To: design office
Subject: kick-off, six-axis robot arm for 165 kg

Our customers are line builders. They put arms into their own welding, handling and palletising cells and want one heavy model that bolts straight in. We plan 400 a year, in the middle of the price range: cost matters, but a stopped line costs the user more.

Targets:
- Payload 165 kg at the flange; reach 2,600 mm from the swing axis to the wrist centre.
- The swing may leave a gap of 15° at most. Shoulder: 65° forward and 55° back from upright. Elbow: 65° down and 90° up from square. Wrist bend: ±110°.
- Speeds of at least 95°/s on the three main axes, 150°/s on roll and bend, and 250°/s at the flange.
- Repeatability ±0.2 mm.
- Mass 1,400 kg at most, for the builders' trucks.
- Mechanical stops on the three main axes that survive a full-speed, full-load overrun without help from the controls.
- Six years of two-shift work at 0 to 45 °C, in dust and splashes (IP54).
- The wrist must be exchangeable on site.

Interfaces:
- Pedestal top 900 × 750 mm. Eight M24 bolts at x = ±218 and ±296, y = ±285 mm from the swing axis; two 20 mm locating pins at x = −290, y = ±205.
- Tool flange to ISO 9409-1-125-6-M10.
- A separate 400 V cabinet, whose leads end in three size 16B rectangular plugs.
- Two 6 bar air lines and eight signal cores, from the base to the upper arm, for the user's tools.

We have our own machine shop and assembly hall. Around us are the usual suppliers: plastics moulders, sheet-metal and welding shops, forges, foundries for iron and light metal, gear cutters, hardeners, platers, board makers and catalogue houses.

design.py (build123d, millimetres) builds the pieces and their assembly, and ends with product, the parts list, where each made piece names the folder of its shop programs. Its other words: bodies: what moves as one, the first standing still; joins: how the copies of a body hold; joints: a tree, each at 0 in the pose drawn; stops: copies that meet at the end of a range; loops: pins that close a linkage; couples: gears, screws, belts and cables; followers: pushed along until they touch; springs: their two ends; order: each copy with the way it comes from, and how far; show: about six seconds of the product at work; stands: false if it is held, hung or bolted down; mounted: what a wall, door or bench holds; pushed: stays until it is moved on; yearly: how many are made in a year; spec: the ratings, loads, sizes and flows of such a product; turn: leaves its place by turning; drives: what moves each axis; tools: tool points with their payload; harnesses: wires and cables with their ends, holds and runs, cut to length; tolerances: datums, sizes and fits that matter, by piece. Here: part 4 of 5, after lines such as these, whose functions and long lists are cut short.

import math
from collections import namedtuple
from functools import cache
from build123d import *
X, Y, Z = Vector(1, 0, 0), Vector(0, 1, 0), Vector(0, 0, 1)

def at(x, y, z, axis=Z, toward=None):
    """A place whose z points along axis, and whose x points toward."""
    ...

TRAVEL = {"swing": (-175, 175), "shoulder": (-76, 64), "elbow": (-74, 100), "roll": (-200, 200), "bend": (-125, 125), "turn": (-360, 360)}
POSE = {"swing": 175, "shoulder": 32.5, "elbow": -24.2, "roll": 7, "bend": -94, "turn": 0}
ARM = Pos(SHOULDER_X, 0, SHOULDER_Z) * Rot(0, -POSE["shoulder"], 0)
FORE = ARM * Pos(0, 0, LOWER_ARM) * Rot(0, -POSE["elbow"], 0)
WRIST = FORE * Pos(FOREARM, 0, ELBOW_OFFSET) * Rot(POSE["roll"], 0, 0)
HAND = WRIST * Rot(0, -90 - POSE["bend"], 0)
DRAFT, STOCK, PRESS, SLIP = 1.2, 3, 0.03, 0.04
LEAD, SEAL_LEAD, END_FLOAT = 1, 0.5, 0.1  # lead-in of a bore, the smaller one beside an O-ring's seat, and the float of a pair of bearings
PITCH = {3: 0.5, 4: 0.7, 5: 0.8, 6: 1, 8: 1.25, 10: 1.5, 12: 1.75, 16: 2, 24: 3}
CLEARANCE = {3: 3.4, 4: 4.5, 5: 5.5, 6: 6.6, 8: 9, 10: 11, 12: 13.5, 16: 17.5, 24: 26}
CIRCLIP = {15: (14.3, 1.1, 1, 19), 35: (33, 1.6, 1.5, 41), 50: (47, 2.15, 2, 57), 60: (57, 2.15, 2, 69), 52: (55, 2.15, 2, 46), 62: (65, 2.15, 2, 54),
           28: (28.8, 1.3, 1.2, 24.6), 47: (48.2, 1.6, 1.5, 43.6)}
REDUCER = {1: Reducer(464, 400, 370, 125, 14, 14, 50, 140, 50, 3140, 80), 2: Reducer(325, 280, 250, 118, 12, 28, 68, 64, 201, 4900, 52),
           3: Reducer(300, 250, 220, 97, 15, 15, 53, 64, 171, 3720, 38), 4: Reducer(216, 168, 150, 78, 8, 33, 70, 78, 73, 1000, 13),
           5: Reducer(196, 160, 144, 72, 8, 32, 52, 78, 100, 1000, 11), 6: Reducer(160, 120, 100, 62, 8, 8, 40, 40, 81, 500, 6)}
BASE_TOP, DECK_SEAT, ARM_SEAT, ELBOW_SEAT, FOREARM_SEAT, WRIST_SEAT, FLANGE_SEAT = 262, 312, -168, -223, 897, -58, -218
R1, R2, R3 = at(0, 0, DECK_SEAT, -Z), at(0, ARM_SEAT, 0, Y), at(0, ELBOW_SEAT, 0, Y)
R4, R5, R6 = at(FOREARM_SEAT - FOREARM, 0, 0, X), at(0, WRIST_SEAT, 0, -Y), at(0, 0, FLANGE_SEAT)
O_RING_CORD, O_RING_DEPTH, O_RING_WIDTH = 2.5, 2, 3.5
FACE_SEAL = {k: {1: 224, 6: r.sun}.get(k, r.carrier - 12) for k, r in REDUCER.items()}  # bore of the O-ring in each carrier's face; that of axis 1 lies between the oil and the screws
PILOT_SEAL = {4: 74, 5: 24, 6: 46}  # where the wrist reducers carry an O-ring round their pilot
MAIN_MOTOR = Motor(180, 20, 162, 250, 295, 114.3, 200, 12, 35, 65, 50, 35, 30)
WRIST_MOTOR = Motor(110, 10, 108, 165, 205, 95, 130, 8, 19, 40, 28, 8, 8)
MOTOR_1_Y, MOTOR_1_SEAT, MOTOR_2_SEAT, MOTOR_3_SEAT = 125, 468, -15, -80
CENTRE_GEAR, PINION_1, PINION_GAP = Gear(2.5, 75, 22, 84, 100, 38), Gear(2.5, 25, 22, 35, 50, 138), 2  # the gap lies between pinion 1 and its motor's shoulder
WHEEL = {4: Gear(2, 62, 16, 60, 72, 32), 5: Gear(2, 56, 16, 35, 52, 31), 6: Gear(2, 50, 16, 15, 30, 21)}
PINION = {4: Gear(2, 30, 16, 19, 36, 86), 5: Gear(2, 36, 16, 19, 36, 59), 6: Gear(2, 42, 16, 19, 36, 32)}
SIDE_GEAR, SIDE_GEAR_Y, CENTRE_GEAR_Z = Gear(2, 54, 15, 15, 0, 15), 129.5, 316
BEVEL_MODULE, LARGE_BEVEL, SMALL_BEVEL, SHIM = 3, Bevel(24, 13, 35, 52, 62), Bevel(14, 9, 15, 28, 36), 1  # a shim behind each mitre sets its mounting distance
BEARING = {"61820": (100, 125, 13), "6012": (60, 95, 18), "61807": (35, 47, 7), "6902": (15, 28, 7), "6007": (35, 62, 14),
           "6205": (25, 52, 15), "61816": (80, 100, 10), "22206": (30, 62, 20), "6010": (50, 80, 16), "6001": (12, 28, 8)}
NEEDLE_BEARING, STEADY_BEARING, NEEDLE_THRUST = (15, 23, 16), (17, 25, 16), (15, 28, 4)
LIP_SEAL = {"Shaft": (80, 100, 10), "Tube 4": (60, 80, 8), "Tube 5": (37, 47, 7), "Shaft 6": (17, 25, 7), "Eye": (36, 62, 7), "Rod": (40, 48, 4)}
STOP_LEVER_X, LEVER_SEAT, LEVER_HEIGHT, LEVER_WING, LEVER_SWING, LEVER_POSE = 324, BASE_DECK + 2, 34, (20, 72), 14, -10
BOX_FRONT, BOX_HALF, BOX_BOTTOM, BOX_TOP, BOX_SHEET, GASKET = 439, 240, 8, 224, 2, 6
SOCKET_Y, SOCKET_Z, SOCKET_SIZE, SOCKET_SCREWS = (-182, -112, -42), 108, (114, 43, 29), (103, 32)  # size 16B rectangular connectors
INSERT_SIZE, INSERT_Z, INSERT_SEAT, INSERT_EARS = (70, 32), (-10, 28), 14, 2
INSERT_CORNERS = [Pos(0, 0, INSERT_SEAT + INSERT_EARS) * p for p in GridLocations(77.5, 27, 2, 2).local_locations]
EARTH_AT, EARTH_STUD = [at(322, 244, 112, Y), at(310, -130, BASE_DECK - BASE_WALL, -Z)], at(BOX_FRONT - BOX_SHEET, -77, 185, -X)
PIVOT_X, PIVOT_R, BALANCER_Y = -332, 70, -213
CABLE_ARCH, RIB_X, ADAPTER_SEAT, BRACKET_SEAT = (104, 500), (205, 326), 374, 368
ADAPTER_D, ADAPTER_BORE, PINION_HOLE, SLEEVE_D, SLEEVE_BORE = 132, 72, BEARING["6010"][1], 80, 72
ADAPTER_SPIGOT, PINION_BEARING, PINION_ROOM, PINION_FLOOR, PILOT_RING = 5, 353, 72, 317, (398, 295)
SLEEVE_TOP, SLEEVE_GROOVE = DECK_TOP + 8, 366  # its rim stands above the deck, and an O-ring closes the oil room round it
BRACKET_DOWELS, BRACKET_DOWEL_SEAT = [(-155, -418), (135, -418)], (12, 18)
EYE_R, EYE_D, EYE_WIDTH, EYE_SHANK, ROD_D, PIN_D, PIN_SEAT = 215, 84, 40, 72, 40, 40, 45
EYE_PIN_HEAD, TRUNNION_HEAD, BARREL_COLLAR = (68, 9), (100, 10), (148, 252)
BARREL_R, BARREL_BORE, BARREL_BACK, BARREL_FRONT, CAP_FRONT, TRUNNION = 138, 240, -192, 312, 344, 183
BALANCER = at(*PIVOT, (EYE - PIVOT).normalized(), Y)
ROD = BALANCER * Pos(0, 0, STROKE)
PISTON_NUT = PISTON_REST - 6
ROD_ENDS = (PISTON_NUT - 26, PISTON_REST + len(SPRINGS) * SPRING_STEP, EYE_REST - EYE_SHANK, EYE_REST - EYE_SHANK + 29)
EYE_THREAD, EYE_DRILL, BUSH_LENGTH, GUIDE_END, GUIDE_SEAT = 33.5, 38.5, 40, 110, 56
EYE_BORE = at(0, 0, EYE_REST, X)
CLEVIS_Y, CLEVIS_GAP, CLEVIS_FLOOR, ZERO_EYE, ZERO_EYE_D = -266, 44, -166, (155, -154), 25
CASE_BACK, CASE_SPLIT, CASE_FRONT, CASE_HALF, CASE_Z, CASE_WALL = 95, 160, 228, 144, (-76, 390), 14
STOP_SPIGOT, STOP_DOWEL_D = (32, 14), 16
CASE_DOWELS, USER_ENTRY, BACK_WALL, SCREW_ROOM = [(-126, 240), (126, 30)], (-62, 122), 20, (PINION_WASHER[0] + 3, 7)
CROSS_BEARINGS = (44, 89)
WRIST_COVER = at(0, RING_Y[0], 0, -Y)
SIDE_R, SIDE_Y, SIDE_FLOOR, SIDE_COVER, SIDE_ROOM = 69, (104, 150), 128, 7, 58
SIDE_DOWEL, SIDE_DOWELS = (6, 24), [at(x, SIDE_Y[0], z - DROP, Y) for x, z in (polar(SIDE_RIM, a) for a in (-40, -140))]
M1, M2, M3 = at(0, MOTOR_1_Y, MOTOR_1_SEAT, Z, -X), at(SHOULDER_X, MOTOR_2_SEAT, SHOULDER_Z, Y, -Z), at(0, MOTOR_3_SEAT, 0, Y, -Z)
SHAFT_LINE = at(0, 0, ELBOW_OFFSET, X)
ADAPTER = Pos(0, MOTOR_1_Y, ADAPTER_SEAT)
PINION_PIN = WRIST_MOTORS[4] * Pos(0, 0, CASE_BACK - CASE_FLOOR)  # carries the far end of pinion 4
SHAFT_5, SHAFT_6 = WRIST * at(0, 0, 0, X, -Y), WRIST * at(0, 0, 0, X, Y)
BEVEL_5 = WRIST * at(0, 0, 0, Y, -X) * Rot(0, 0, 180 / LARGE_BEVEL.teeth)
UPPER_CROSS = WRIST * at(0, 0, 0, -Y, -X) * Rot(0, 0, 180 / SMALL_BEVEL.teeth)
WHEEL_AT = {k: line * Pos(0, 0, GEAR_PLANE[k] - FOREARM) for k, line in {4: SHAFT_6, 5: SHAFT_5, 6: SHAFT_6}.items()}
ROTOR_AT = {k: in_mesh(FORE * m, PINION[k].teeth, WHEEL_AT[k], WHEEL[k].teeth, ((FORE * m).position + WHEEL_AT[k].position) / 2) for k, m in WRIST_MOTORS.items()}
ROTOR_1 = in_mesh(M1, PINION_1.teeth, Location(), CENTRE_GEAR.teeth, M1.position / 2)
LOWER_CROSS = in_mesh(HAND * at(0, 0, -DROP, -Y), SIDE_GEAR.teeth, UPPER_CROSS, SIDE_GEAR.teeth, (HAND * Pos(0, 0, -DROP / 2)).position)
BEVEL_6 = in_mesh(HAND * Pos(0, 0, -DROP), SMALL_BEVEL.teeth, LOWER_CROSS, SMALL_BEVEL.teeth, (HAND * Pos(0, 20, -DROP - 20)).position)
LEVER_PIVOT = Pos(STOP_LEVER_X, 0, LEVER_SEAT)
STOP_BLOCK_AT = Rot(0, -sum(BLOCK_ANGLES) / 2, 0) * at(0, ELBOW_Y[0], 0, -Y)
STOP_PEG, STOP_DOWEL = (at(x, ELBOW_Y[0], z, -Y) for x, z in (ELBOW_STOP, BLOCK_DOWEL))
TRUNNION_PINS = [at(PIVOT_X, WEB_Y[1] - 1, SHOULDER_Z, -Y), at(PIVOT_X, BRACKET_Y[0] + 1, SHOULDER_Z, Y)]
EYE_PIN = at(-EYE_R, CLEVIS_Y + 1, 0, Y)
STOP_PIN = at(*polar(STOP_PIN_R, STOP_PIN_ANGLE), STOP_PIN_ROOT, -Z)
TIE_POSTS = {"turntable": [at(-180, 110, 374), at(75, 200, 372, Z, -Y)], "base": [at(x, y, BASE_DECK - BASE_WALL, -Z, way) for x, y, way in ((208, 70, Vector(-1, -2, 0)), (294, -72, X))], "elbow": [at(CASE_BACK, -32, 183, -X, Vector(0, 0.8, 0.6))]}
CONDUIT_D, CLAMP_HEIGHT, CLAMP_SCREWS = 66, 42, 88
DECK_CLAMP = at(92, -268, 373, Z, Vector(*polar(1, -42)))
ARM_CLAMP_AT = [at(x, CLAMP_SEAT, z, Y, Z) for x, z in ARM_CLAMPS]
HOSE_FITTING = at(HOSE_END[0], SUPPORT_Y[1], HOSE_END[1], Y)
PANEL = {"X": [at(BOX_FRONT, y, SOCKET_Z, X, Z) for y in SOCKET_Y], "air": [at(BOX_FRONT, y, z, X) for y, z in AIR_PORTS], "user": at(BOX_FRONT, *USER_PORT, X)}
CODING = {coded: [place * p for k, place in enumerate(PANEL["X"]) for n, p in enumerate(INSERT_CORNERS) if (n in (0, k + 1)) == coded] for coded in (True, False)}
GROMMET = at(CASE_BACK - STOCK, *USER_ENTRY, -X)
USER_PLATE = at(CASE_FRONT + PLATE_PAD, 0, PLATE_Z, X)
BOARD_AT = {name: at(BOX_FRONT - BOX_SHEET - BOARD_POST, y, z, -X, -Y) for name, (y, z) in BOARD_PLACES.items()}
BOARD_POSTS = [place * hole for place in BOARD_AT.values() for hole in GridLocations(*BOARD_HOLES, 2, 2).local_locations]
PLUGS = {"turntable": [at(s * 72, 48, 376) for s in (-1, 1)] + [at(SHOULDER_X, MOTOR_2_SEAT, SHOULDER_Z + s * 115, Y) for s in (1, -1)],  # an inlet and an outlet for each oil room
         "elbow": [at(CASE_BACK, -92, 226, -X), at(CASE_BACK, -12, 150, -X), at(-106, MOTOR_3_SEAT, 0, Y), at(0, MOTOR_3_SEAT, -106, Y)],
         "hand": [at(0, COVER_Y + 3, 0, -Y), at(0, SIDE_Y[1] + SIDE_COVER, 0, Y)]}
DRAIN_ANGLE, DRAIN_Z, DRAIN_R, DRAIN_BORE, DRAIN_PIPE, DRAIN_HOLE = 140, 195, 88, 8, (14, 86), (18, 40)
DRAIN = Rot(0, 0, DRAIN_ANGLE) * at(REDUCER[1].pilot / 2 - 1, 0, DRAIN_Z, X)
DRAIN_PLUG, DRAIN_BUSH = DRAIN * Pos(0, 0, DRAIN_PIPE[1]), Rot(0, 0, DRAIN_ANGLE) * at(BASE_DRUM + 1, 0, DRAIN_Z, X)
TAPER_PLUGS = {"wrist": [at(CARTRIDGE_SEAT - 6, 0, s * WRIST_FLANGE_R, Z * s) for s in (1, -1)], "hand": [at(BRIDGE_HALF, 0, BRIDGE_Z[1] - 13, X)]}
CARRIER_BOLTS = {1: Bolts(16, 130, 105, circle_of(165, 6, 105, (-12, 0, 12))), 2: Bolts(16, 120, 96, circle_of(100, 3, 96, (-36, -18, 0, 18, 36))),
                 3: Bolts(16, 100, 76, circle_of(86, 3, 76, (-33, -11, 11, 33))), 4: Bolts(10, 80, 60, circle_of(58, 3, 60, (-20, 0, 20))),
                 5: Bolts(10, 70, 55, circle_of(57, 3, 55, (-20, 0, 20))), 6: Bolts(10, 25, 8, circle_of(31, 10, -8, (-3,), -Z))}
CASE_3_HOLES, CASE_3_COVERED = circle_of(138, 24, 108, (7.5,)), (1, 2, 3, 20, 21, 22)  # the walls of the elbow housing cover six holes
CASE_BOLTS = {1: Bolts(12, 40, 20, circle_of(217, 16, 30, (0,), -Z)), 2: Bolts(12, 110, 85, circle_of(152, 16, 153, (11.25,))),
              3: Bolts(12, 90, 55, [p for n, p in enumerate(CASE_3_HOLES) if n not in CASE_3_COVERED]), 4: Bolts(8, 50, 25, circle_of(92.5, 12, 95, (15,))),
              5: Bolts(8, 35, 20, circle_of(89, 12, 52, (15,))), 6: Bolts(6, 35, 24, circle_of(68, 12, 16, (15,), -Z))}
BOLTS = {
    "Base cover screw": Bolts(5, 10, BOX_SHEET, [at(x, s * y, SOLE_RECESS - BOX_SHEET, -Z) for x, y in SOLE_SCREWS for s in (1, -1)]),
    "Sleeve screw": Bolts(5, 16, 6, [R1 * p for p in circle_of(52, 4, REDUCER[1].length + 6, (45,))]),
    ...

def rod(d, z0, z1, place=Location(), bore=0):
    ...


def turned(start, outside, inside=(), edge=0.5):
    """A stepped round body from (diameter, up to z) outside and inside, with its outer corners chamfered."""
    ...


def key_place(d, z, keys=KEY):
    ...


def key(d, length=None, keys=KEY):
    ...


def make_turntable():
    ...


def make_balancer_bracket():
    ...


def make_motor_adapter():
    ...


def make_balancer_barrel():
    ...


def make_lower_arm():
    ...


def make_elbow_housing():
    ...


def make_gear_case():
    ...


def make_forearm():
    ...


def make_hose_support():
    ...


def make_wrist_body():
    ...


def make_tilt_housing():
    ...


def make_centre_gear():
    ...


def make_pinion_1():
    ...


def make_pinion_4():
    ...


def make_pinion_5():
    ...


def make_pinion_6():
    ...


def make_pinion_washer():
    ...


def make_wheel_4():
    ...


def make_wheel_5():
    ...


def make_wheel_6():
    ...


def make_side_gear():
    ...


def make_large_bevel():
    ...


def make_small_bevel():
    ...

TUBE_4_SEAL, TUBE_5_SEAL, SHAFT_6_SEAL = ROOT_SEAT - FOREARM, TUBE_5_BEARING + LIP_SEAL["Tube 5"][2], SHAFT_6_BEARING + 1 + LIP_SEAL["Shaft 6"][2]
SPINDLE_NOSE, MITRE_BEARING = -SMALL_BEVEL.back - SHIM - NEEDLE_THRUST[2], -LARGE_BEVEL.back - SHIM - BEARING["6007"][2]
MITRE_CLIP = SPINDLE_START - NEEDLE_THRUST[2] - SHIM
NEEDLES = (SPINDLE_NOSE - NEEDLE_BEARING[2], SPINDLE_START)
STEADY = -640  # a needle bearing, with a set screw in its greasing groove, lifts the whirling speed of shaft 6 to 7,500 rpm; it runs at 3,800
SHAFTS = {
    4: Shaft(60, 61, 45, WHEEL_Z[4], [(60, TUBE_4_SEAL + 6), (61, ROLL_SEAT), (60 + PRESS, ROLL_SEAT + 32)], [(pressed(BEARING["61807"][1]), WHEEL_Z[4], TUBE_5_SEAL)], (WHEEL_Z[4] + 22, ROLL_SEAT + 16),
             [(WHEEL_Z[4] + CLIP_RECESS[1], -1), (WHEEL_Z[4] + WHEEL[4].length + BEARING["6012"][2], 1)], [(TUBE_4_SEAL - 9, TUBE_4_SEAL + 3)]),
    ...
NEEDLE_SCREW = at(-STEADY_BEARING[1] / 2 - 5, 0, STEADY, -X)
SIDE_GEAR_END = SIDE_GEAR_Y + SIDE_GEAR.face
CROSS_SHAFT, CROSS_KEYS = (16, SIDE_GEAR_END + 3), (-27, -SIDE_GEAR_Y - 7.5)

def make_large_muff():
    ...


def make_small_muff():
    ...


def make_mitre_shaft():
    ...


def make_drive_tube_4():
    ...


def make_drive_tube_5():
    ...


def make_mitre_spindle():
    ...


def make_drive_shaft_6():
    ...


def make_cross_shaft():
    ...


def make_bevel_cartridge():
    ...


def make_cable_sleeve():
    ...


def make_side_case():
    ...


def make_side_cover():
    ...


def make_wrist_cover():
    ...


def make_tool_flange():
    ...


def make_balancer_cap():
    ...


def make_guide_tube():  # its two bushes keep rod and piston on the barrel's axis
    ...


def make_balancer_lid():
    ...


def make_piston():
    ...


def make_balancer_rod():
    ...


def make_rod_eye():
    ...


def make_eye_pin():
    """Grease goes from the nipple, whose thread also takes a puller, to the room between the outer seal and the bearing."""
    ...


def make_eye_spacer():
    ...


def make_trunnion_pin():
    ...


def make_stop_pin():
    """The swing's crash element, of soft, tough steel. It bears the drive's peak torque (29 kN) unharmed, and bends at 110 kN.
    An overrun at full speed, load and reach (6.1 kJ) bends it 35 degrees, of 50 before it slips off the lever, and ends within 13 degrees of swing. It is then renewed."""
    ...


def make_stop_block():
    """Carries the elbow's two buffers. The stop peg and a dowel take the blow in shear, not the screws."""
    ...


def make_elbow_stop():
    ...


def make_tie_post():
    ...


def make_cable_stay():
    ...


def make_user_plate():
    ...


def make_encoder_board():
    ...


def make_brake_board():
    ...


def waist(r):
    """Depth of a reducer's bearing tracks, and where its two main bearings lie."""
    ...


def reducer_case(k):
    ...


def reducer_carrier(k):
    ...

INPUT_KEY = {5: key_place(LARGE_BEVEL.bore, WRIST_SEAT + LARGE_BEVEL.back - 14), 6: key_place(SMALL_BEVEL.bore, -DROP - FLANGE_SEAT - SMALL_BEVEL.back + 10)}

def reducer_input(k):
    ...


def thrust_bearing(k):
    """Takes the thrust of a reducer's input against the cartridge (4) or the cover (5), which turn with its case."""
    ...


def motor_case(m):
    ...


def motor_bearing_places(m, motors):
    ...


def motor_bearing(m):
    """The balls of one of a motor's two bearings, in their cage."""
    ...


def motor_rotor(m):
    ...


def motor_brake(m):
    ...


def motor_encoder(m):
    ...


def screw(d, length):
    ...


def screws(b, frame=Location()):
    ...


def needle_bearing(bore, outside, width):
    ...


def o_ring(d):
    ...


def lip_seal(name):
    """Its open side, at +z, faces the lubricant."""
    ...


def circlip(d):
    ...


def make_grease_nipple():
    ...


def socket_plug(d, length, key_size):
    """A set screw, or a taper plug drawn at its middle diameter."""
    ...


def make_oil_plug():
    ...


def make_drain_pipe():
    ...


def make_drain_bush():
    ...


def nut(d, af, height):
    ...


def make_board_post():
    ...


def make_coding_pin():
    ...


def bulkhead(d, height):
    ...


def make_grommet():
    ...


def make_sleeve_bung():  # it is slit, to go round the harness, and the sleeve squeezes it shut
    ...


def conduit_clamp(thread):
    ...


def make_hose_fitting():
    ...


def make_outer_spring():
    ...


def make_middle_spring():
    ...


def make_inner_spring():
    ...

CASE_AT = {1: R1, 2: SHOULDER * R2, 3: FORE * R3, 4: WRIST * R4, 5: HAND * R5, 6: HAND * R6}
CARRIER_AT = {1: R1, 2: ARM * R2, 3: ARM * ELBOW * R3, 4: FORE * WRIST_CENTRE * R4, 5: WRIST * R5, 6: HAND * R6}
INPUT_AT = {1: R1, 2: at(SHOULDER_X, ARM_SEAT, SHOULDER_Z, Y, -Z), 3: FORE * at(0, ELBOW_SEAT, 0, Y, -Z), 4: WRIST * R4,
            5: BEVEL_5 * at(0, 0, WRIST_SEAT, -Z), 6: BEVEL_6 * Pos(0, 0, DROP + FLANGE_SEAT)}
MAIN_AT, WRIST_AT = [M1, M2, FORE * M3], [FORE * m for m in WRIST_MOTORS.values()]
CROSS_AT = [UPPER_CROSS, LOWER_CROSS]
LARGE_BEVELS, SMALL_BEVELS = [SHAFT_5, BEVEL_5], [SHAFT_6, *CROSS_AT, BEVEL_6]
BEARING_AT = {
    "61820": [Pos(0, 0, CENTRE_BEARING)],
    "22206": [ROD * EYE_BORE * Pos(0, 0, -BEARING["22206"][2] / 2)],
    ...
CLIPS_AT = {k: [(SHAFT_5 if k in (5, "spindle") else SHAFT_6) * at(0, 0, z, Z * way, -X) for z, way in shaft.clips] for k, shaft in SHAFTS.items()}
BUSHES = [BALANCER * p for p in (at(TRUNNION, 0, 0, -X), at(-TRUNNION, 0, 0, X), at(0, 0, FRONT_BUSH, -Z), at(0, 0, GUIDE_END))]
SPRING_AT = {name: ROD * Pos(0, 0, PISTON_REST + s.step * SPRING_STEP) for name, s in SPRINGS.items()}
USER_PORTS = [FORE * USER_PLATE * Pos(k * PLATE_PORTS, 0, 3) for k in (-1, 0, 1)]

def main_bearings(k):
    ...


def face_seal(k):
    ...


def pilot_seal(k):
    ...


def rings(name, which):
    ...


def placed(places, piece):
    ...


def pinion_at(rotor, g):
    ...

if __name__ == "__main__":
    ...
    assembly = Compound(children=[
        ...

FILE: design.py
        *placed(CODING[True], make_coding_pin()),  # Coding pin
        *placed(PANEL["air"] + USER_PORTS[::2], bulkhead(22, 24)),  # Air union
        *placed([PANEL["user"], USER_PORTS[1]], bulkhead(19, 16)),  # User socket
        *placed([p * at(0, 0, -BOX_SHEET, -Z) for p in (*PANEL["air"], PANEL["user"])] + [p * at(0, 0, -3, -Z) for p in USER_PORTS], nut(16, 20, 4)),  # Panel nut
        *placed([p * Pos(0, 0, 2) for p in EARTH_AT], screw(8, 12)),  # Earth screw
        *placed(EARTH_AT, rod(16, 0, 2, bore=8.4)),  # Earth washer
        EARTH_STUD * turned(0, [(7.5, 1), (6, 12)]),  # Earth stud-1
        EARTH_STUD * Pos(0, 0, 1) * nut(6, 10, 5.2),  # Earth nut-1
        *placed([p * Rot(180, 0, 0) for p in BOARD_POSTS], make_board_post()),  # Board post
        BOARD_AT["Encoder"] * make_encoder_board(),  # Encoder board-1
        BOARD_AT["Brake"] * make_brake_board(),  # Brake board-1
        Location() * make_turntable(),  # Turntable-1
        STOP_PIN * make_stop_pin(),  # Stop pin-1
        R1 * make_cable_sleeve(),  # Cable sleeve-1
        R1 * Pos(0, 0, REDUCER[1].length) * o_ring(SLEEVE_D),  # Sleeve seal-1
        Pos(0, 0, SLEEVE_GROOVE + (O_RING_WIDTH + O_RING_DEPTH) / 2) * o_ring(SLEEVE_D - 1),  # Sleeve top seal-1
        Pos(0, 0, SLEEVE_TOP) * make_sleeve_bung(),  # Sleeve bung-1
        Pos(0, 0, CENTRE_GEAR_Z) * make_centre_gear(),  # Centre gear-1
        pinion_at(ROTOR_1, PINION_1) * Pos(0, 0, -PINION_GAP) * make_pinion_1(),  # Pinion 1-1
        ADAPTER * make_motor_adapter(),  # Motor adapter-1
        Location() * make_balancer_bracket(),  # Balancer bracket-1
        *placed([Pos(x, y, BRACKET_SEAT - 15) for x, y in BRACKET_DOWELS], turned(0, [(12, 30)], edge=1.2)),  # Bracket dowel
        BALANCER * make_balancer_barrel(),  # Balancer barrel-1
        BALANCER * make_balancer_cap(),  # Balancer cap-1
        BALANCER * make_guide_tube(),  # Guide tube-1
        BALANCER * Pos(0, 0, CAP_FRONT - LIP_SEAL["Rod"][2]) * lip_seal("Rod"),  # Rod wiper-1
        BALANCER * make_balancer_lid(),  # Balancer lid-1
        *placed(BUSHES, rod(PIN_D + 4 + 2 * PRESS, 0, BUSH_LENGTH, bore=PIN_D)),  # Bush
        *placed(TRUNNION_PINS, make_trunnion_pin()),  # Trunnion pin
        SPRING_AT["Outer"] * make_outer_spring(),  # Outer spring-1
        SPRING_AT["Middle"] * make_middle_spring(),  # Middle spring-1
        SPRING_AT["Inner"] * make_inner_spring(),  # Inner spring-1
        ROD * make_piston(),  # Piston-1

        ROD * make_balancer_rod(),  # Balancer rod-1
        ROD * at(0, 0, PISTON_NUT, -Z) * nut(24, 36, 21.5),  # Piston nut-1
        ROD * make_rod_eye(),  # Rod eye-1
        ROD * EYE_BORE * Pos(0, 0, BEARING["22206"][2] / 2) * circlip(62),  # Eye circlip-1
        *placed([ROD * EYE_BORE * at(0, 0, s * EYE_WIDTH / 2, Z * -s) for s in (1, -1)], lip_seal("Eye")),  # Eye seal
        ARM * EYE_PIN * make_eye_pin(),  # Eye pin-1
        ARM * EYE_PIN * at(0, 0, -EYE_PIN_HEAD[1], -Z) * make_grease_nipple(),  # Grease nipple-1
        ARM * at(-EYE_R, BALANCER_Y + CLEVIS_GAP / 2, 0, -Y) * make_eye_spacer(),  # Eye spacer-1
        ARM * make_lower_arm(),  # Lower arm-1
        FORE * make_elbow_housing(),  # Elbow housing-1
        FORE * STOP_PEG * make_elbow_stop(),  # Elbow stop-1
        FORE * STOP_BLOCK_AT * make_stop_block(),  # Stop block-1
        FORE * STOP_DOWEL * Pos(0, 0, -19) * turned(0, [(STOP_DOWEL_D, 50)], edge=1.5),  # Stop dowel-1
        FORE * make_gear_case(),  # Gear case-1
        *placed([FORE * at(CASE_SPLIT - 11, y, z, X) for y, z in CASE_DOWELS], turned(0, [(10, 24)], edge=1)),  # Case dowel
        FORE * USER_PLATE * make_user_plate(),  # User plate-1
        FORE * make_hose_support(),  # Hose support-1
        FORE * SHAFT_LINE * make_forearm(),  # Forearm-1
        pinion_at(ROTOR_AT[4], PINION[4]) * make_pinion_4(),  # Pinion 4-1
        pinion_at(ROTOR_AT[5], PINION[5]) * make_pinion_5(),  # Pinion 5-1
        pinion_at(ROTOR_AT[6], PINION[6]) * make_pinion_6(),  # Pinion 6-1
        *placed([p * Rot(180, 0, 0) for p in BOLTS["Pinion screw"].places], make_pinion_washer()),  # Pinion washer
        FORE * PINION_PIN * Pos(0, 0, -15) * turned(0, [(12, 40)], edge=1.2),  # Pinion pin-1
        WHEEL_AT[4] * make_wheel_4(),  # Wheel 4-1
        WHEEL_AT[5] * make_wheel_5(),  # Wheel 5-1
        WHEEL_AT[6] * make_wheel_6(),  # Wheel 6-1
        *placed([WHEEL_AT[6] * Pos(0, 0, WHEEL[6].length), SHAFT_6 * Pos(0, 0, MITRE_CLIP)], rod(18, 0, SHIM, bore=15.1)),  # Small shim
        *placed([p * at(0, 0, -SMALL_BEVEL.back, -Z) for p in SMALL_BEVELS], rod(21, 0, SHIM, bore=15.1)),  # Mitre shim
        *placed([p * at(0, 0, -LARGE_BEVEL.back, -Z) for p in LARGE_BEVELS], rod(45, 0, SHIM, bore=35.1)),  # Large shim
        *placed([SHAFT_5 * Pos(0, 0, z) for z in NEEDLES], needle_bearing(*NEEDLE_BEARING)),  # Needle bearing
        SHAFT_5 * Pos(0, 0, STEADY - STEADY_BEARING[2] / 2) * needle_bearing(*STEADY_BEARING),  # Steady bearing-1
        SHAFT_5 * NEEDLE_SCREW * socket_plug(4, 5, 2),  # Needle screw-1
        *placed([SHAFT_6 * Pos(0, 0, z) for z in (SPINDLE_NOSE + SLIP, MITRE_CLIP + SHIM)], needle_bearing(*NEEDLE_THRUST[:2], NEEDLE_THRUST[2] - SLIP)),  # Mitre thrust bearing
        SHAFT_6 * at(0, 0, TUBE_4_SEAL, -Z) * lip_seal("Tube 4"),  # Tube 4 seal-1
        SHAFT_6 * at(0, 0, TUBE_5_SEAL, -Z) * lip_seal("Tube 5"),  # Tube 5 seal-1
        SHAFT_6 * at(0, 0, SHAFT_6_SEAL, -Z) * lip_seal("Shaft 6"),  # Shaft 6 seal-1
        *placed(CLIPS_AT[4], circlip(60)),  # Circlip 60
        *placed(CLIPS_AT[5] + CLIPS_AT["spindle"], circlip(35)),  # Circlip 35
        *placed([p * at(0, 0, -SIDE_GEAR_END, -Z, -X) for p in CROSS_AT] + CLIPS_AT["mitre"], circlip(15)),  # Circlip 15
        Pos(0, MOTOR_1_Y, PINION_BEARING + BEARING["6010"][2]) * circlip(50),  # Circlip 50-1
        BEARING_AT["61807"][0] * Rot(180, 0, 0) * circlip(47),  # Snap ring 47-1
        BEARING_AT["6902"][0] * Rot(180, 0, 0) * circlip(28),  # Snap ring 28-1
        SHAFT_6 * make_drive_tube_4(),  # Drive tube 4-1
        SHAFT_5 * make_drive_tube_5(),  # Drive tube 5-1
        SHAFT_5 * make_mitre_spindle(),  # Mitre spindle-1
        SHAFT_6 * make_drive_shaft_6(),  # Drive shaft 6-1
        SHAFT_6 * make_mitre_shaft(),  # Mitre shaft-1
        SHAFT_5 * make_large_muff(),  # Large muff-1
        SHAFT_6 * make_small_muff(),  # Small muff-1
        *placed([line * key_place(SHAFTS[k].d, z) for k, line in ((4, SHAFT_6), (5, SHAFT_5), ("spindle", SHAFT_5)) for z in SHAFTS[k].keys] + [INPUT_AT[5] * INPUT_KEY[5]], key(35)),  # Large key
        *placed([SHAFT_6 * key_place(15, z) for z in SHAFTS[6].keys + SHAFTS["mitre"].keys] + [p * key_place(15, z) for p in CROSS_AT for z in CROSS_KEYS] + [INPUT_AT[6] * INPUT_KEY[6]], key(15)),  # Small key
        WRIST * make_wrist_body(),  # Wrist body-1
        SHAFT_6 * make_bevel_cartridge(),  # Bevel cartridge-1
        *placed(LARGE_BEVELS, make_large_bevel()),  # Large bevel
        *placed(SMALL_BEVELS, make_small_bevel()),  # Small bevel
        *placed(CROSS_AT, make_cross_shaft()),  # Cross shaft
        *placed([p * Pos(0, 0, -SIDE_GEAR_END) for p in CROSS_AT], make_side_gear()),  # Side gear
        WRIST * at(0, CROSS_BEARINGS[1] + BEARING["6205"][2], 0, Y) * circlip(52),  # Circlip-1
        HAND * make_tilt_housing(),  # Tilt housing-1
        HAND * WRIST_COVER * make_wrist_cover(),  # Wrist cover-1
        HAND * make_side_case(),  # Side case-1
        HAND * make_side_cover(),  # Side cover-1
        *placed([HAND * p * Pos(0, 0, -SIDE_DOWEL[1] / 2) for p in SIDE_DOWELS], turned(0, [SIDE_DOWEL], edge=0.6)),  # Side dowel
        HAND * at(0, SIDE_Y[0] + LEAD, 0, Y) * lip_seal("Shaft"),  # Shaft seal-1
        HAND * make_tool_flange(),  # Tool flange-1
        *placed(PLUGS["turntable"] + [FORE * p for p in PLUGS["elbow"]] + [HAND * p for p in PLUGS["hand"]] + [DRAIN_PLUG], make_oil_plug()),  # Oil plug
        DRAIN * make_drain_pipe(),  # Drain pipe-1
        DRAIN_BUSH * make_drain_bush(),  # Drain bush-1
        *placed([WRIST * p for p in TAPER_PLUGS["wrist"]] + [HAND * TAPER_PLUGS["hand"][0]], socket_plug(10, 8, 5)),  # Taper plug
        DECK_CLAMP * conduit_clamp(CLEARANCE[5]),  # Deck clamp-1
        *placed([ARM * p for p in ARM_CLAMP_AT], conduit_clamp(6)),  # Arm clamp
        FORE * HOSE_FITTING * make_hose_fitting(),  # Hose fitting-1
        FORE * GROMMET * make_grommet(),  # Grommet-1
        *placed(TIE_POSTS["turntable"], make_tie_post()),  # Tie post
        *placed([FORE * TIE_POSTS["elbow"][0], *TIE_POSTS["base"]], make_cable_stay()),  # Cable stay
        *placed(MAIN_AT, motor_case(MAIN_MOTOR)),  # Main motor
        *placed([ROTOR_1, *MAIN_AT[1:]], motor_rotor(MAIN_MOTOR)),  # Main rotor
        *placed(MAIN_AT, motor_brake(MAIN_MOTOR)),  # Main brake
        *placed(MAIN_AT, motor_encoder(MAIN_MOTOR)),  # Main encoder
        *placed(motor_bearing_places(MAIN_MOTOR, MAIN_AT), motor_bearing(MAIN_MOTOR)),  # Main motor bearing
        *placed(MAIN_AT, o_ring(MAIN_MOTOR.pilot)),  # Main motor seal
        *placed(WRIST_AT, motor_case(WRIST_MOTOR)),  # Wrist motor
        *placed(ROTOR_AT.values(), motor_rotor(WRIST_MOTOR)),  # Wrist rotor
        *placed(WRIST_AT, motor_brake(WRIST_MOTOR)),  # Wrist brake
        *placed(WRIST_AT, motor_encoder(WRIST_MOTOR)),  # Wrist encoder
        *placed(motor_bearing_places(WRIST_MOTOR, WRIST_AT), motor_bearing(WRIST_MOTOR)),  # Wrist motor bearing
        *placed(WRIST_AT, o_ring(WRIST_MOTOR.pilot)),  # Wrist motor seal
        CASE_AT[1] * reducer_case(1),  # Reducer 1 case-1
        CARRIER_AT[1] * reducer_carrier(1),  # Reducer 1 carrier-1
        INPUT_AT[1] * reducer_input(1),  # Reducer 1 input-1
        face_seal(1),  # Reducer 1 face seal-1
        *main_bearings(1),  # Reducer 1 main bearing
        *screws(CASE_BOLTS[1], CASE_AT[1]),  # Reducer 1 case screw
        *screws(CARRIER_BOLTS[1], CARRIER_AT[1]),  # Reducer 1 carrier screw
        CASE_AT[1] * at(0, 0, REDUCER[1].flange_to, -Z) * o_ring(REDUCER[1].pilot),  # Reducer 1 seal-1
        CASE_AT[2] * reducer_case(2),  # Reducer 2 case-1
        CARRIER_AT[2] * reducer_carrier(2),  # Reducer 2 carrier-1
        INPUT_AT[2] * reducer_input(2),  # Reducer 2 input-1
        face_seal(2),  # Reducer 2 face seal-1
        *main_bearings(2),  # Reducer 2 main bearing
        *screws(CASE_BOLTS[2], CASE_AT[2]),  # Reducer 2 case screw
        *screws(CARRIER_BOLTS[2], CARRIER_AT[2]),  # Reducer 2 carrier screw
        CASE_AT[2] * at(0, 0, REDUCER[2].flange_to, -Z) * o_ring(REDUCER[2].pilot),  # Reducer 2 seal-1
        CASE_AT[3] * reducer_case(3),  # Reducer 3 case-1
        CARRIER_AT[3] * reducer_carrier(3),  # Reducer 3 carrier-1
        INPUT_AT[3] * reducer_input(3),  # Reducer 3 input-1
        face_seal(3),  # Reducer 3 face seal-1
        *main_bearings(3),  # Reducer 3 main bearing
        *screws(CASE_BOLTS[3], CASE_AT[3]),  # Reducer 3 case screw
        *screws(CARRIER_BOLTS[3], CARRIER_AT[3]),  # Reducer 3 carrier screw
        CASE_AT[3] * at(0, 0, REDUCER[3].flange_to, -Z) * o_ring(REDUCER[3].pilot),  # Reducer 3 seal-1
        CASE_AT[4] * reducer_case(4),  # Reducer 4 case-1
        CARRIER_AT[4] * reducer_carrier(4),  # Reducer 4 carrier-1
        INPUT_AT[4] * reducer_input(4),  # Reducer 4 input-1
        CASE_AT[4] * thrust_bearing(4),  # Reducer 4 thrust bearing-1
        face_seal(4),  # Reducer 4 face seal-1
        pilot_seal(4),  # Reducer 4 seal-1
        *main_bearings(4),  # Reducer 4 main bearing
        *screws(CASE_BOLTS[4], CASE_AT[4]),  # Reducer 4 case screw
        *screws(CARRIER_BOLTS[4], CARRIER_AT[4]),  # Reducer 4 carrier screw
        CASE_AT[5] * reducer_case(5),  # Reducer 5 case-1
        CARRIER_AT[5] * reducer_carrier(5),  # Reducer 5 carrier-1
        INPUT_AT[5] * reducer_input(5),  # Reducer 5 input-1
        CASE_AT[5] * thrust_bearing(5),  # Reducer 5 thrust bearing-1
        face_seal(5),  # Reducer 5 face seal-1
        pilot_seal(5),  # Reducer 5 seal-1
        *main_bearings(5),  # Reducer 5 main bearing
        *screws(CASE_BOLTS[5], CASE_AT[5]),  # Reducer 5 case screw
        *screws(CARRIER_BOLTS[5], CARRIER_AT[5]),  # Reducer 5 carrier screw
        CASE_AT[6] * reducer_case(6),  # Reducer 6 case-1
        CARRIER_AT[6] * reducer_carrier(6),  # Reducer 6 carrier-1
        INPUT_AT[6] * reducer_input(6),  # Reducer 6 input-1
        face_seal(6),  # Reducer 6 face seal-1
        pilot_seal(6),  # Reducer 6 seal-1
        *main_bearings(6),  # Reducer 6 main bearing
        *screws(CASE_BOLTS[6], CASE_AT[6]),  # Reducer 6 case screw
        *screws(CARRIER_BOLTS[6], CARRIER_AT[6]),  # Reducer 6 carrier screw
        *rings("61820", "inner"),  # Bearing 61820 inner
        *rings("61820", "outer"),  # Bearing 61820 outer
        *rings("22206", "inner"),  # Bearing 22206 inner
        *rings("22206", "outer"),  # Bearing 22206 outer
        *rings("6012", "inner"),  # Bearing 6012 inner
        *rings("6012", "outer"),  # Bearing 6012 outer
        *rings("61807", "inner"),  # Bearing 61807 inner
        *rings("61807", "outer"),  # Bearing 61807 outer
        *rings("6902", "inner"),  # Bearing 6902 inner
        *rings("6902", "outer"),  # Bearing 6902 outer
        *rings("6010", "inner"),  # Bearing 6010 inner
        *rings("6010", "outer"),  # Bearing 6010 outer
        *rings("6001", "inner"),  # Bearing 6001 inner
        *rings("6001", "outer"),  # Bearing 6001 outer
        *rings("6007", "inner"),  # Bearing 6007 inner
        *rings("6007", "outer"),  # Bearing 6007 outer
        *rings("6205", "inner"),  # Bearing 6205 inner
        *rings("6205", "outer"),  # Bearing 6205 outer
        *rings("61816", "inner"),  # Bearing 61816 inner
        *rings("61816", "outer"),  # Bearing 61816 outer
        *screws(BOLTS["Base cover screw"]),  # Base cover screw
        *screws(BOLTS["Sleeve screw"]),  # Sleeve screw
        *screws(BOLTS["Centre gear screw"]),  # Centre gear screw
        *screws(BOLTS["Adapter screw"]),  # Adapter screw
        *screws(BOLTS["Main motor screw"]),  # Main motor screw
        *screws(BOLTS["Wrist motor screw"]),  # Wrist motor screw
        *screws(BOLTS["Bracket screw"]),  # Bracket screw
        *screws(BOLTS["Balancer cap screw"]),  # Balancer cap screw
        *screws(BOLTS["Balancer lid screw"]),  # Balancer lid screw
        *screws(BOLTS["Stop lever screw"]),  # Stop lever screw
        *screws(BOLTS["Buffer screw"]),  # Buffer screw
        *screws(BOLTS["Trunnion screw"]),  # Trunnion screw
        *screws(BOLTS["Eye pin screw"]),  # Eye pin screw
        *screws(BOLTS["Pinion screw"]),  # Pinion screw
        *screws(BOLTS["Stop block screw"]),  # Stop block screw
        *screws(BOLTS["Gear case screw"]),  # Gear case screw
        *screws(BOLTS["Forearm screw"]),  # Forearm screw
        *screws(BOLTS["Elbow stop screw"]),  # Elbow stop screw
        *screws(BOLTS["Support screw"]),  # Support screw
        *screws(BOLTS["Cartridge screw"]),  # Cartridge screw
        *screws(BOLTS["Wrist cover screw"]),  # Wrist cover screw
        *screws(BOLTS["Side case screw"]),  # Side case screw
        *screws(BOLTS["Side cover screw"]),  # Side cover screw
        *screws(BOLTS["Box screw"]),  # Box screw
        *screws(BOLTS["Socket screw"]),  # Socket screw
        *screws(BOLTS["Insert screw"]),  # Insert screw
        *screws(BOLTS["Board screw"]),  # Board screw
        *screws(BOLTS["User plate screw"]),  # User plate screw
        *screws(BOLTS["Arm clamp screw"]),  # Arm clamp screw
        *screws(BOLTS["Deck clamp screw"]),  # Deck clamp screw
        *screws(BOLTS["Hose fitting screw"]),  # Hose fitting screw
    ])


# ---------------------------------------------------------------- the product

IRON, GEAR_STEEL, C45, ALLOY, TOUGH, LIGHT, CAST_LIGHT = "ductile iron", "case-hardening steel 16MnCr5", "steel C45", "alloy steel 42CrMo4", "structural steel S355", "aluminium 6061-T6", "aluminium A356"
RED, BLACK, GROUND = "#c4141c paint", "#17181a paint", "ground steel"
MADE = {
    (IRON, BLACK): ["Base", "Motor adapter"],
    (IRON, RED): ["Turntable", "Balancer bracket", "Balancer barrel", "Lower arm", "Elbow housing", "Wrist body"],
    (CAST_LIGHT, RED): ["Hose support", "Gear case", "Forearm", "Tilt housing"],
    (LIGHT, RED): ["Wrist cover", "Side case", "Side cover", "Balancer lid"],
    (GEAR_STEEL, GROUND): ["Centre gear", "Pinion 1", "Pinion 4", "Pinion 5", "Pinion 6", "Wheel 4", "Wheel 5", "Wheel 6", "Large bevel", "Small bevel", "Side gear"],
    (C45, GROUND): ["Drive tube 4", "Drive tube 5", "Mitre spindle", "Drive shaft 6", "Mitre shaft", "Bevel cartridge", "Piston", "Guide tube", "Eye spacer", "Pinion washer"],
    (C45, "zinc steel"): ["Tie post", "Cable stay"],
    (LIGHT, "aluminium"): ["Cable sleeve"],
    (C45, RED): ["Balancer cap", "Elbow stop", "Stop block"],
    (ALLOY, BLACK): ["Stop lever"],
    (ALLOY, GROUND): ["Cross shaft", "Large muff", "Small muff"],
    (ALLOY, RED): ["Rod eye", "Eye pin", "Trunnion pin"],
    (TOUGH, RED): ["Stop pin"],
    (ALLOY, "chrome"): ["Balancer rod"],
    (ALLOY, "blackened steel"): ["Tool flange", "Lever sleeve"],
    ("spring steel", BLACK): ["Outer spring", "Middle spring", "Inner spring"],
    ("steel DC01", BLACK): ["Connector box", "Box plate", "Base cover"],
    ("steel DC01", RED): ["User plate"],
    ("foam", "black rubber"): ["Box gasket"],
    ("PET", "black plastic"): ["Glide sheet"],
    ("FR4", "green plastic"): ["Encoder board", "Brake board"],
}
SCREWS = {**BOLTS, **{f"Reducer {k} case screw": b for k, b in CASE_BOLTS.items()}, **{f"Reducer {k} carrier screw": b for k, b in CARRIER_BOLTS.items()}}
PAINTED_OVER = ("Reducer 2 case", "Reducer 3 case", "Reducer 4 case", "Reducer 6 case", "Wrist cover", "Side case", "Side cover", "User plate", "Arm clamp", "Balancer cap", "Balancer lid", "Support", "Elbow stop", "Hose fitting",
                "Stop block", "Trunnion", "Eye pin")
MOTOR_NAME = {"Main": "AC servo motor 180 flange, 400 V 5.5 kW, 35 N m, 20 A, 4000 rpm at most, with 24 V brake and absolute encoder",
              "Wrist": "AC servo motor 110 flange, 400 V 2.5 kW, 8 N m, 5.5 A, 4500 rpm at most, with 24 V brake and absolute encoder"}
MOTOR_SHARES = {"motor": (0.68, BLACK), "rotor": (0.22, "steel"), "brake": (0.09, "zinc steel"), "encoder": (0.01, "black plastic"), "motor bearing": (0.0015, GROUND)}


def spot(place):
    return [round(v, 4) for v in place.position]


def heading(place, axis=Z):
    return [round(v, 6) for v in (place * Pos(axis)).position - place.position]


def thread(d, place, z0, z1, male=False, pitch=None):
    return {"male": male, "d": d, "pitch": pitch or PITCH[d], "from": spot(place * Pos(0, 0, z0)), "to": spot(place * Pos(0, 0, z1))}


def threads_for(b, depth, frame=Location()):
    return [thread(b.d, frame * p, -b.grip, -b.grip - depth) for p in b.places]


def bought(name, finish, grams, *threads, material="steel"):
    return {"bought": name, "finish": finish, "material": material, "grams": grams, **({"threads": list(threads)} if threads else {})}


def thrust_pieces(k):
    return [f"Reducer {k} thrust bearing"] * (k in (4, 5))


def reducer_pieces(k):
    r = REDUCER[k]
    name, grams = f"cycloidal reducer {r.flange} flange, {r.ratio} to 1, {r.rated} N m, with main bearings, input bearings and seals", r.kg * 1000
    in_case = threads_for(CASE_BOLTS[k]._replace(places=CASE_3_HOLES) if k == 3 else CASE_BOLTS[k], r.flange_to - r.flange_from) * (k in (2, 3, 4))
    in_case += [thread(10, R1.inverse() * DRAIN, 0, -11, pitch=1)] * (k == 1)
    in_carrier = {1: threads_for(BOLTS["Sleeve screw"], 12, R1.inverse()), 6: threads_for(CARRIER_BOLTS[6], 20)}.get(k, [])
    in_input = threads_for(BOLTS["Centre gear screw"], 13, R1.inverse()) * (k == 1)
    return {f"Reducer {k} case": bought(name, BLACK if k < 3 else RED, round(0.36 * grams), *in_case), f"Reducer {k} carrier": bought(name, "blackened steel", round(0.52 * grams), *in_carrier),
            f"Reducer {k} input": bought(name, GROUND, round(0.06 * grams), *in_input), f"Reducer {k} main bearing": bought(name, GROUND, round(r.carrier * waist(r)[0] * (r.length - r.case_from) / 150)),
            **{piece: bought(name, GROUND, 70) for piece in thrust_pieces(k)}}


def bearing_pieces(name):
    bore, outside, width = BEARING[name]
    kind = {"22206": "spherical roller bearing", "6007": "sealed ball bearing", "6010": "sealed ball bearing"}.get(name, "ball bearing")
    entry = bought(f"{kind} {name} C3, {bore} x {outside} x {width}", GROUND, round((outside ** 2 - bore ** 2) * width / 440))
    return {f"Bearing {name} {which}": entry for which in ("inner", "outer")}


HERE = Location()
PIECES = {name: {"folder": name.lower().replace(" ", "_"), "material": material, "finish": finish} for (material, finish), names in MADE.items() for name in names}
PIECES["Balancer rod"]["threads"] = [thread(24, HERE, ROD_ENDS[0], ROD_ENDS[0] + 32, True), thread(24, HERE, ROD_ENDS[2] + 6, ROD_ENDS[3], True)]
PIECES["Rod eye"]["threads"] = [thread(24, HERE, ROD_ENDS[2], ROD_ENDS[2] + EYE_THREAD)]
PIECES["Base"]["threads"] = [thread(8, p, 0, -16) for p in TIE_POSTS["base"]] + [thread(8, p, 0, -13) for p in EARTH_AT]
PIECES["Tie post"]["threads"] = PIECES["Cable stay"]["threads"] = [thread(8, HERE, -12, -2.5, True)]
PIECES["Turntable"]["threads"] = [thread(8, p, 0, -16) for p in TIE_POSTS["turntable"]]
PIECES["Elbow housing"]["threads"] = [thread(8, p, 0, -14) for p in TIE_POSTS["elbow"]]
PIECES.update({name: {"bought": f"ISO4762 M{b.d}x{b.length}", "finish": RED if name.removesuffix(" screw") in PAINTED_OVER else "blackened steel"} for name, b in SCREWS.items()})
PIECES.update({name: entry for k in REDUCER for name, entry in reducer_pieces(k).items()})
PIECES.update({name: entry for size in BEARING for name, entry in bearing_pieces(size).items()})
PIECES.update({f"{size} {part}": bought(MOTOR_NAME[size], finish, round(share * m.kg * 1000)) for size, m in (("Main", MAIN_MOTOR), ("Wrist", WRIST_MOTOR)) for part, (share, finish) in MOTOR_SHARES.items()})
PIECES.update({f"{name} seal": {"bought": f"ORING {d}x{O_RING_CORD}", "material": "rubber NBR"}
               for name, d in [("Main motor", MAIN_MOTOR.pilot), ("Wrist motor", WRIST_MOTOR.pilot), ("Sleeve", SLEEVE_D), ("Sleeve top", SLEEVE_D - 1)] + [(f"Reducer {k} face", d) for k, d in FACE_SEAL.items()]
               + [(f"Reducer {k}", r.pilot - 2 * O_RING_DEPTH * (k in PILOT_SEAL)) for k, r in REDUCER.items()]})
PIECES["Wrist rotor"]["threads"] = [thread(6, HERE, -WRIST_MOTOR.shaft_length, 16 - WRIST_MOTOR.shaft_length)]
PIECES.update({f"{name} seal": bought(f"rotary shaft seal {a} x {b} x {w}, type A, nbr", "black rubber", round((b * b - a * a) * w / 600), material="rubber NBR") for name, (a, b, w) in LIP_SEAL.items() if name != "Rod"})
PIECES.update({name: {**bought(f"{kind} {d} x {CIRCLIP[d][2]}", "blackened steel", round(d * d * CIRCLIP[d][2] / 560, 1), material="spring steel"), "flexible": True}
               for name, kind, d in [("Circlip", "internal circlip DIN 472", 52), ("Eye circlip", "internal circlip DIN 472", 62)] + [(f"Circlip {d}", "shaft circlip DIN 471", d) for d in (15, 35, 50, 60)]})
PIECES.update({f"Snap ring {d}": {**bought(f"internal snap ring (lugless circlip) SB {d} x {CIRCLIP[d][2]}", "blackened steel", grams, material="spring steel"), "flexible": True} for d, grams in ((28, 1.6), (47, 3.7))})
PIECES.update({
    "Buffer": bought("polyurethane stop buffer 60 x 36 x 20 on a steel plate, 95 Shore A", "#a3121a plastic", 120, material="TPU"),
    "Stop dowel": bought("hardened dowel pin 16 m6 x 50, steel, ISO 8734", GROUND, 78, material="hardened steel, 60 HRC"),
    "Pinion pin": {"bought": "ISO2338 12x40"},
    "Needle screw": {"bought": "ISO4026 M4x5"},
    "Needle bearing": bought("needle roller bearing NK 15/16, 15 x 23 x 16, packed with grease", GROUND, 22),
    "Steady bearing": bought("needle roller bearing NK 17/16, 17 x 25 x 16, packed with grease", GROUND, 24),
    "Mitre thrust bearing": bought("needle thrust bearing AXK 1528 with two washers, 15 x 28 x 4", GROUND, 10),
    "Rod wiper": bought("rod wiper 40 x 48 x 4, metal cased, nbr", "black rubber", 6, material="rubber NBR"),
    "Grease nipple": bought("cone-head lubricating nipple, M10 x 1, hexagon 11", "zinc steel", 6, thread(10, HERE, 0, -5.5, True, 1)),
    "Taper plug": bought("taper screw plug DIN906 M10x1, steel, hexagon socket 5", RED, 4, thread(10, HERE, 0, -8, True, 1)),
    "Box post": bought("hexagon standoff M6 x 75, male and female", "zinc steel", 48, thread(6, HERE, 0, -10, True), thread(6, HERE, 75, 61)),
    "Panel socket": bought("bulkhead connector housing size 16B, with its flange seal", BLACK, 160, *[thread(4, p, 0, 10) for p in GridLocations(*SOCKET_SCREWS, 2, 2).local_locations],
                           *[thread(3, p, -INSERT_EARS, -INSERT_EARS - 8) for p in INSERT_CORNERS], material="aluminium"),
    "Main insert": bought("modular connector insert size 16B, 8 crimp contacts, 690 V 40 A", "black plastic", 110, material="PC"),
    "Arm insert": bought("modular connector insert size 16B, 16 crimp contacts, 500 V, four of 40 A and twelve of 16 A", "black plastic", 115, material="PC"),
    "Signal insert": bought("signal connector insert size 16B, 40 gilt crimp contacts for 0.14 to 2.5 mm2, 250 V 10 A", "black plastic", 105, material="PC"),
    "Coding pin": bought("connector coding pin M3", "zinc steel", 2.4, thread(3, HERE, 0, -6, True)),

    "Air union": bought("push-in bulkhead union for 6 mm hose", "blackened steel", 40, thread(16, HERE, 0, -16, True, 1.5), material="brass"),
    "User socket": bought("M12 bulkhead feed-through socket, 8 pins, 30 V 2 A", "blackened steel", 25, thread(16, HERE, 0, -16, True, 1.5), material="brass"),
    "Panel nut": bought("panel lock nut M16 x 1.5", "nickel", 6, thread(16, HERE, 0, 4, False, 1.5), material="brass"),
    "Earth screw": {"bought": "ISO4762 M8x12", "finish": "zinc steel"},
    "Earth washer": bought("contact washer M8", "zinc steel", 2),
    "Earth stud": bought("weld stud ISO 13918 PT M6 x 12", "copper", 3, thread(6, HERE, 1, 12, True)),
    "Earth nut": bought("serrated lock nut M6", "zinc steel", 2, thread(6, HERE, 0, 5.2)),
    "Board post": {"bought": "STANDOFF M3x16", "finish": BLACK},
    "Bracket dowel": {"bought": "ISO2338 12x30"},
    "Case dowel": {"bought": "ISO2338 10x24"},
    "Bush": bought("wrapped bush 40 x 44 x 40, PTFE lined", "bronze", 78, material="bronze"),
    "Side dowel": {"bought": "ISO2338 {}x{}".format(*SIDE_DOWEL)},
    "Small shim": bought("shim ring 15 x 18 x 1, chosen to set the end play", GROUND, 0.6),
    "Mitre shim": bought("shim ring DIN 988 15 x 21 x 1, chosen to set the mitre gears", GROUND, 1.3),
    "Large shim": bought("shim ring DIN 988 35 x 45 x 1, chosen to set the mitre gears", GROUND, 5),
    "Piston nut": {"bought": "ISO4032 M24"},
    "Large key": bought("parallel key DIN 6885 A 6 x 6 x 16", "steel", 4),
    "Small key": bought("parallel key DIN 6885 A 5 x 5 x 12", "steel", 2),
    "Oil plug": bought("screw plug DIN 908 M10 x 1, with sealing ring", "zinc steel", 7, thread(10, HERE, 0, -8, True, 1)),
    "Drain pipe": bought("lubrication extension M10 x 1, male and female, with sealing ring", "zinc steel", 90, thread(10, HERE, 0, -8, True, 1), thread(10, HERE, DRAIN_PIPE[1], DRAIN_PIPE[1] - 11, pitch=1)),
    "Drain bush": bought("rubber collar grommet 18 x 14", "black rubber", 4, material="rubber NBR"),
    "Deck clamp": bought("conduit holder NW 50, through holes", "black plastic", 70, material="PA6"),
    "Arm clamp": bought("conduit holder NW 50, inserts M6", "black plastic", 80, *[thread(6, Pos(0, s * CLAMP_SCREWS / 2), 0, 14) for s in (1, -1)], material="PA6"),
    "Hose fitting": bought("flanged conduit fitting NW 50", RED, 90, material="PA6"),
    "Sleeve bung": bought("slit rubber cable grommet 72 x 34", "black rubber", 85, material="rubber NBR"),
    "Grommet": bought("rubber grommet 25 x 20", "black rubber", 8, material="rubber NBR"),
})


def some(name, *numbers):
    return [f"{name}-{k}" for k in numbers]


def one(*names):
    return [f"{name}-1" for name in names]


def every(*names):
    return [f"{name}-{k + 1}" for name in names for k in range(len(SCREWS[name].places))]


def motor_copies(axis, *parts):
    return [f"{'Main' if axis < 4 else 'Wrist'} {part}-{(axis - 1) % 3 + 1}" for part in parts]


def motor_bolts(axis):
    return some(f"{'Main' if axis < 4 else 'Wrist'} motor screw", *range((axis - 1) % 3 * 4 + 1, (axis - 1) % 3 * 4 + 5))


def motor_bearings(axis):
    return some(f"{'Main' if axis < 4 else 'Wrist'} motor bearing", (axis - 1) % 3 * 2 + 1, (axis - 1) % 3 * 2 + 2)


def stators(*axes):
    return [copy for axis in axes for copy in motor_copies(axis, "motor", "brake", "encoder", "motor seal") + motor_bolts(axis) + motor_bearings(axis) * (axis < 5)]


def case_side(k):
    return one(f"Reducer {k} case", f"Reducer {k} seal", *thrust_pieces(k)) + some(f"Reducer {k} main bearing", 1, 2) + every(f"Reducer {k} case screw")


def carrier_side(k):
    return one(f"Reducer {k} carrier", f"Reducer {k} face seal") + every(f"Reducer {k} carrier screw")


BODIES = {
    "base": one("Base"),
    "stop lever": one("Stop lever"),
    "turntable": one("Turntable", "Stop pin", "Cable sleeve", "Sleeve seal", "Sleeve top seal", "Sleeve bung", "Motor adapter", "Balancer bracket", "Bearing 61820 outer", "Bearing 6010 outer", "Deck clamp") + some("Tie post", 1, 2) + carrier_side(1) + case_side(2) + stators(1, 2)
    + every("Sleeve screw", "Adapter screw", "Bracket screw", "Deck clamp screw", "Trunnion screw") + some("Bracket dowel", 1, 2) + some("Trunnion pin", 1, 2)
    + some("Buffer", 3, 4) + some("Buffer screw", 5, 6, 7, 8) + some("Oil plug", 1, 2, 3, 4),
    "centre gear": one("Centre gear", "Reducer 1 input", "Bearing 61820 inner") + every("Centre gear screw"),
    "rotor 1": one("Main rotor", "Pinion 1", "Bearing 6010 inner", "Circlip 50"),
    "rotor 2": ["Main rotor-2", "Reducer 2 input-1"],
    "lower arm": one("Lower arm", "Eye pin", "Eye spacer", "Grease nipple", "Bearing 22206 inner") + carrier_side(2) + carrier_side(3) + some("Arm clamp", 1, 2) + every("Arm clamp screw", "Eye pin screw")
    + some("Buffer", 7) + some("Buffer screw", 13, 14),
    # The springs stand between cap and piston and shorten with the stroke; they are listed with the barrel
    "barrel": one("Balancer barrel", "Balancer cap", "Guide tube", "Rod wiper", "Balancer lid", "Outer spring", "Middle spring", "Inner spring") + some("Bush", 1, 2, 3, 4) + every("Balancer cap screw", "Balancer lid screw"),
    "rod": one("Balancer rod", "Piston", "Piston nut", "Rod eye", "Eye circlip", "Bearing 22206 outer") + some("Eye seal", 1, 2),
    "forearm": one("Elbow housing", "Elbow stop", "Gear case", "Forearm", "User plate", "Hose support", "Hose fitting", "Grommet", "Bearing 6012 outer") + case_side(3) + carrier_side(4) + stators(3, 4, 5, 6)
    + every("Gear case screw", "Forearm screw", "Elbow stop screw", "Support screw", "User plate screw", "Hose fitting screw") + some("Case dowel", 1, 2) + some("Oil plug", 5, 6, 7, 8)
    + some("Air union", 3, 4) + some("Panel nut", 4, 5, 6) + ["User socket-2", "Cable stay-1"] + motor_bearings(5)[1:]
    + one("Stop block", "Stop dowel", "Tube 4 seal", "Pinion pin", "Bearing 6001 inner") + every("Stop block screw") + some("Buffer", 5, 6) + some("Buffer screw", 9, 10, 11, 12),
    "rotor 3": ["Main rotor-3", "Reducer 3 input-1"],
    **{f"rotor {k}": motor_copies(k, "rotor") + one(f"Pinion {k}") + [f"Pinion washer-{k - 3}", f"Pinion screw-{k - 3}"] + one("Bearing 6001 outer") * (k == 4) for k in PINION},
    "shaft 4": one("Drive tube 4", "Wheel 4", "Reducer 4 input", "Bearing 6012 inner", "Bearing 61807 outer", "Snap ring 47", "Tube 5 seal") + some("Large key", 1, 2) + some("Circlip 60", 1, 2),
    "shaft 5": one("Drive tube 5", "Large muff", "Mitre spindle", "Steady bearing", "Needle screw", "Wheel 5", "Large bevel", "Large shim", "Bearing 61807 inner", "Bearing 6902 outer", "Snap ring 28", "Shaft 6 seal") + some("Large key", 3, 4) + some("Bearing 6007 inner", 1, 2)
    + some("Needle bearing", 1, 2) + some("Circlip 35", 1, 2),
    "shaft 6": one("Drive shaft 6", "Small muff", "Mitre shaft", "Wheel 6", "Small bevel", "Mitre shim", "Bearing 6902 inner") + ["Pinion washer-4", "Pinion screw-4", "Small shim-2", "Circlip 15-3"]
    + some("Small key", 1, 2) + some("Mitre thrust bearing", 1, 2),
    "wrist": one("Wrist body", "Bevel cartridge", "Circlip", "Bearing 61816 inner") + case_side(4) + carrier_side(5) + every("Cartridge screw") + some("Bearing 6007 outer", 1, 2) + some("Bearing 6205 outer", 1, 2)
    + some("Taper plug", 1, 2),
    "bevel 5": ["Large bevel-2", "Large shim-2", "Large key-5", "Reducer 5 input-1"],
    "upper cross shaft": ["Cross shaft-1", "Small bevel-2", "Mitre shim-2", "Side gear-1", "Circlip 15-1"] + some("Small key", 3, 4) + some("Bearing 6205 inner", 1, 2),
    "hand": one("Tilt housing", "Wrist cover", "Side case", "Side cover", "Shaft seal", "Bearing 61816 outer") + case_side(5) + case_side(6)
    + every("Wrist cover screw", "Side case screw", "Side cover screw") + some("Bearing 6205 outer", 3, 4) + some("Oil plug", 9, 10) + some("Taper plug", 3) + some("Side dowel", 1, 2),
    "lower cross shaft": ["Cross shaft-2", "Small bevel-3", "Mitre shim-3", "Side gear-2", "Circlip 15-2"] + some("Small key", 5, 6) + some("Bearing 6205 inner", 3, 4),
    "bevel 6": ["Small bevel-4", "Mitre shim-4", "Small key-7", "Reducer 6 input-1"],
    "flange": one("Tool flange") + carrier_side(6),
    "roll share 5": motor_bearings(5)[:1],
    "roll share 6": motor_bearings(6)[:1],
    "bend share 6": motor_bearings(6)[1:],
    "bend share": one("Small shim"),
}


def hinge(name, on, moves, place, axis=Z):
    travel = {"range": [round(end - POSE[name], 1) for end in TRAVEL[name]]} if name in TRAVEL else {}
    return {"name": name, "type": "hinge", "on": on, "moves": moves, "at": spot(place), "axis": heading(place, axis), **travel}


JOINTS = [
    hinge("swing", "base", "turntable", Pos(0, 0, BASE_TOP)),
    hinge("shoulder", "turntable", "lower arm", ARM * Pos(0, ARM_SEAT, 0), -Y),
    hinge("elbow", "lower arm", "forearm", FORE * Pos(0, ELBOW_SEAT, 0), -Y),
    hinge("roll", "forearm", "wrist", WRIST * R4),
    hinge("bend", "wrist", "hand", WRIST, -Y),
    hinge("turn", "hand", "flange", HAND * R6, -Z),
    hinge("balancer pivot", "turntable", "barrel", BALANCER, X),
    {**hinge("stop lever", "base", "stop lever", LEVER_PIVOT), "range": [-LEVER_SWING - LEVER_POSE, LEVER_SWING - LEVER_POSE]},
    {**hinge("balancer stroke", "barrel", "rod", BALANCER * Pos(0, 0, BARREL_FRONT)), "type": "slide"},
    *[hinge(name, on, name, place) for name, on, place in [
        ("centre gear", "turntable", Pos(0, 0, CENTRE_GEAR_Z)), ("rotor 1", "turntable", M1), ("rotor 2", "turntable", M2), ("rotor 3", "forearm", FORE * M3),
        ("rotor 4", "forearm", ROTOR_AT[4]), ("shaft 4", "forearm", WHEEL_AT[4]), ("shaft 5", "wrist", WHEEL_AT[5]), ("bevel 5", "wrist", BEVEL_5),
        ("upper cross shaft", "hand", UPPER_CROSS), ("lower cross shaft", "hand", LOWER_CROSS), ("bevel 6", "hand", BEVEL_6),
        # Trains 5 and 6 turn with the wrist axes before them too. Each rotor and shaft has one bearing axis; it is listed as one hinge for each share
        ("roll share 5", "forearm", ROTOR_AT[5]), ("rotor 5", "roll share 5", ROTOR_AT[5]), ("bend share", "wrist", WHEEL_AT[6]), ("shaft 6", "bend share", WHEEL_AT[6]),
        ("roll share 6", "forearm", ROTOR_AT[6]), ("bend share 6", "roll share 6", ROTOR_AT[6]), ("rotor 6", "bend share 6", ROTOR_AT[6])]],
]


def reduces(k, follows, drive, way):
    return {"follows": follows, "drive": drive, "ratio": way * REDUCER[k].ratio, "between": one(f"Reducer {k} input", *thrust_pieces(k) or [f"Reducer {k} carrier"]), "unit": True}


def meshes(follows, drive, ratio, *between):
    return {"follows": follows, "drive": drive, "ratio": ratio, "between": list(between)}


STAGE = {1: CENTRE_GEAR.teeth / PINION_1.teeth, 2: 1, 3: 1, **{k: WHEEL[k].teeth / PINION[k].teeth for k in PINION}}
COUPLES = [
    reduces(1, "centre gear", "swing", 1), reduces(2, "rotor 2", "shoulder", -1), reduces(3, "rotor 3", "elbow", 1),
    reduces(4, "shaft 4", "roll", -1), reduces(5, "bevel 5", "bend", 1), reduces(6, "bevel 6", "turn", -1),
    meshes("rotor 1", "centre gear", -STAGE[1], "Pinion 1-1", "Centre gear-1"),
    meshes("shaft 5", "bevel 5", -1, "Large bevel-1", "Large bevel-2"),
    meshes("lower cross shaft", "bevel 6", -1, "Small bevel-3", "Small bevel-4"),
    meshes("upper cross shaft", "lower cross shaft", -1, "Side gear-1", "Side gear-2"),
    *[meshes(follows, drive, -1, "Small bevel-1", "Small bevel-2") for follows, drive in (("shaft 6", "upper cross shaft"), ("bend share", "bend"))],
    *[meshes(follows, drive, STAGE[k], f"Pinion {k}-1", f"Wheel {k}-1") for k, follows, drive in [
        *[(k, f"rotor {k}", f"shaft {k}") for k in PINION], (5, "roll share 5", "roll"), (6, "roll share 6", "roll"), (6, "bend share 6", "bend share")]],
]
SPEED, EFFICIENCY = (130, 110, 130, 175, 170, 280), 0.8


def drive(k, joint):
    """Rated and peak torque are the lesser of what the motor gives through its gearing and what the reducer bears."""
    geared = (MAIN_MOTOR if k < 4 else WRIST_MOTOR).torque * STAGE[k] * REDUCER[k].ratio * EFFICIENCY
    rated = round(min(geared, REDUCER[k].rated))
    return {"joint": joint, "by": motor_copies(k, "motor", "rotor"), "rated": rated, "peak": round(2.5 * rated), "speed": SPEED[k - 1], "brake": True,
            **({"with": "roll"} if k > 4 else {})}  # motor 6 turns with bend as well as roll
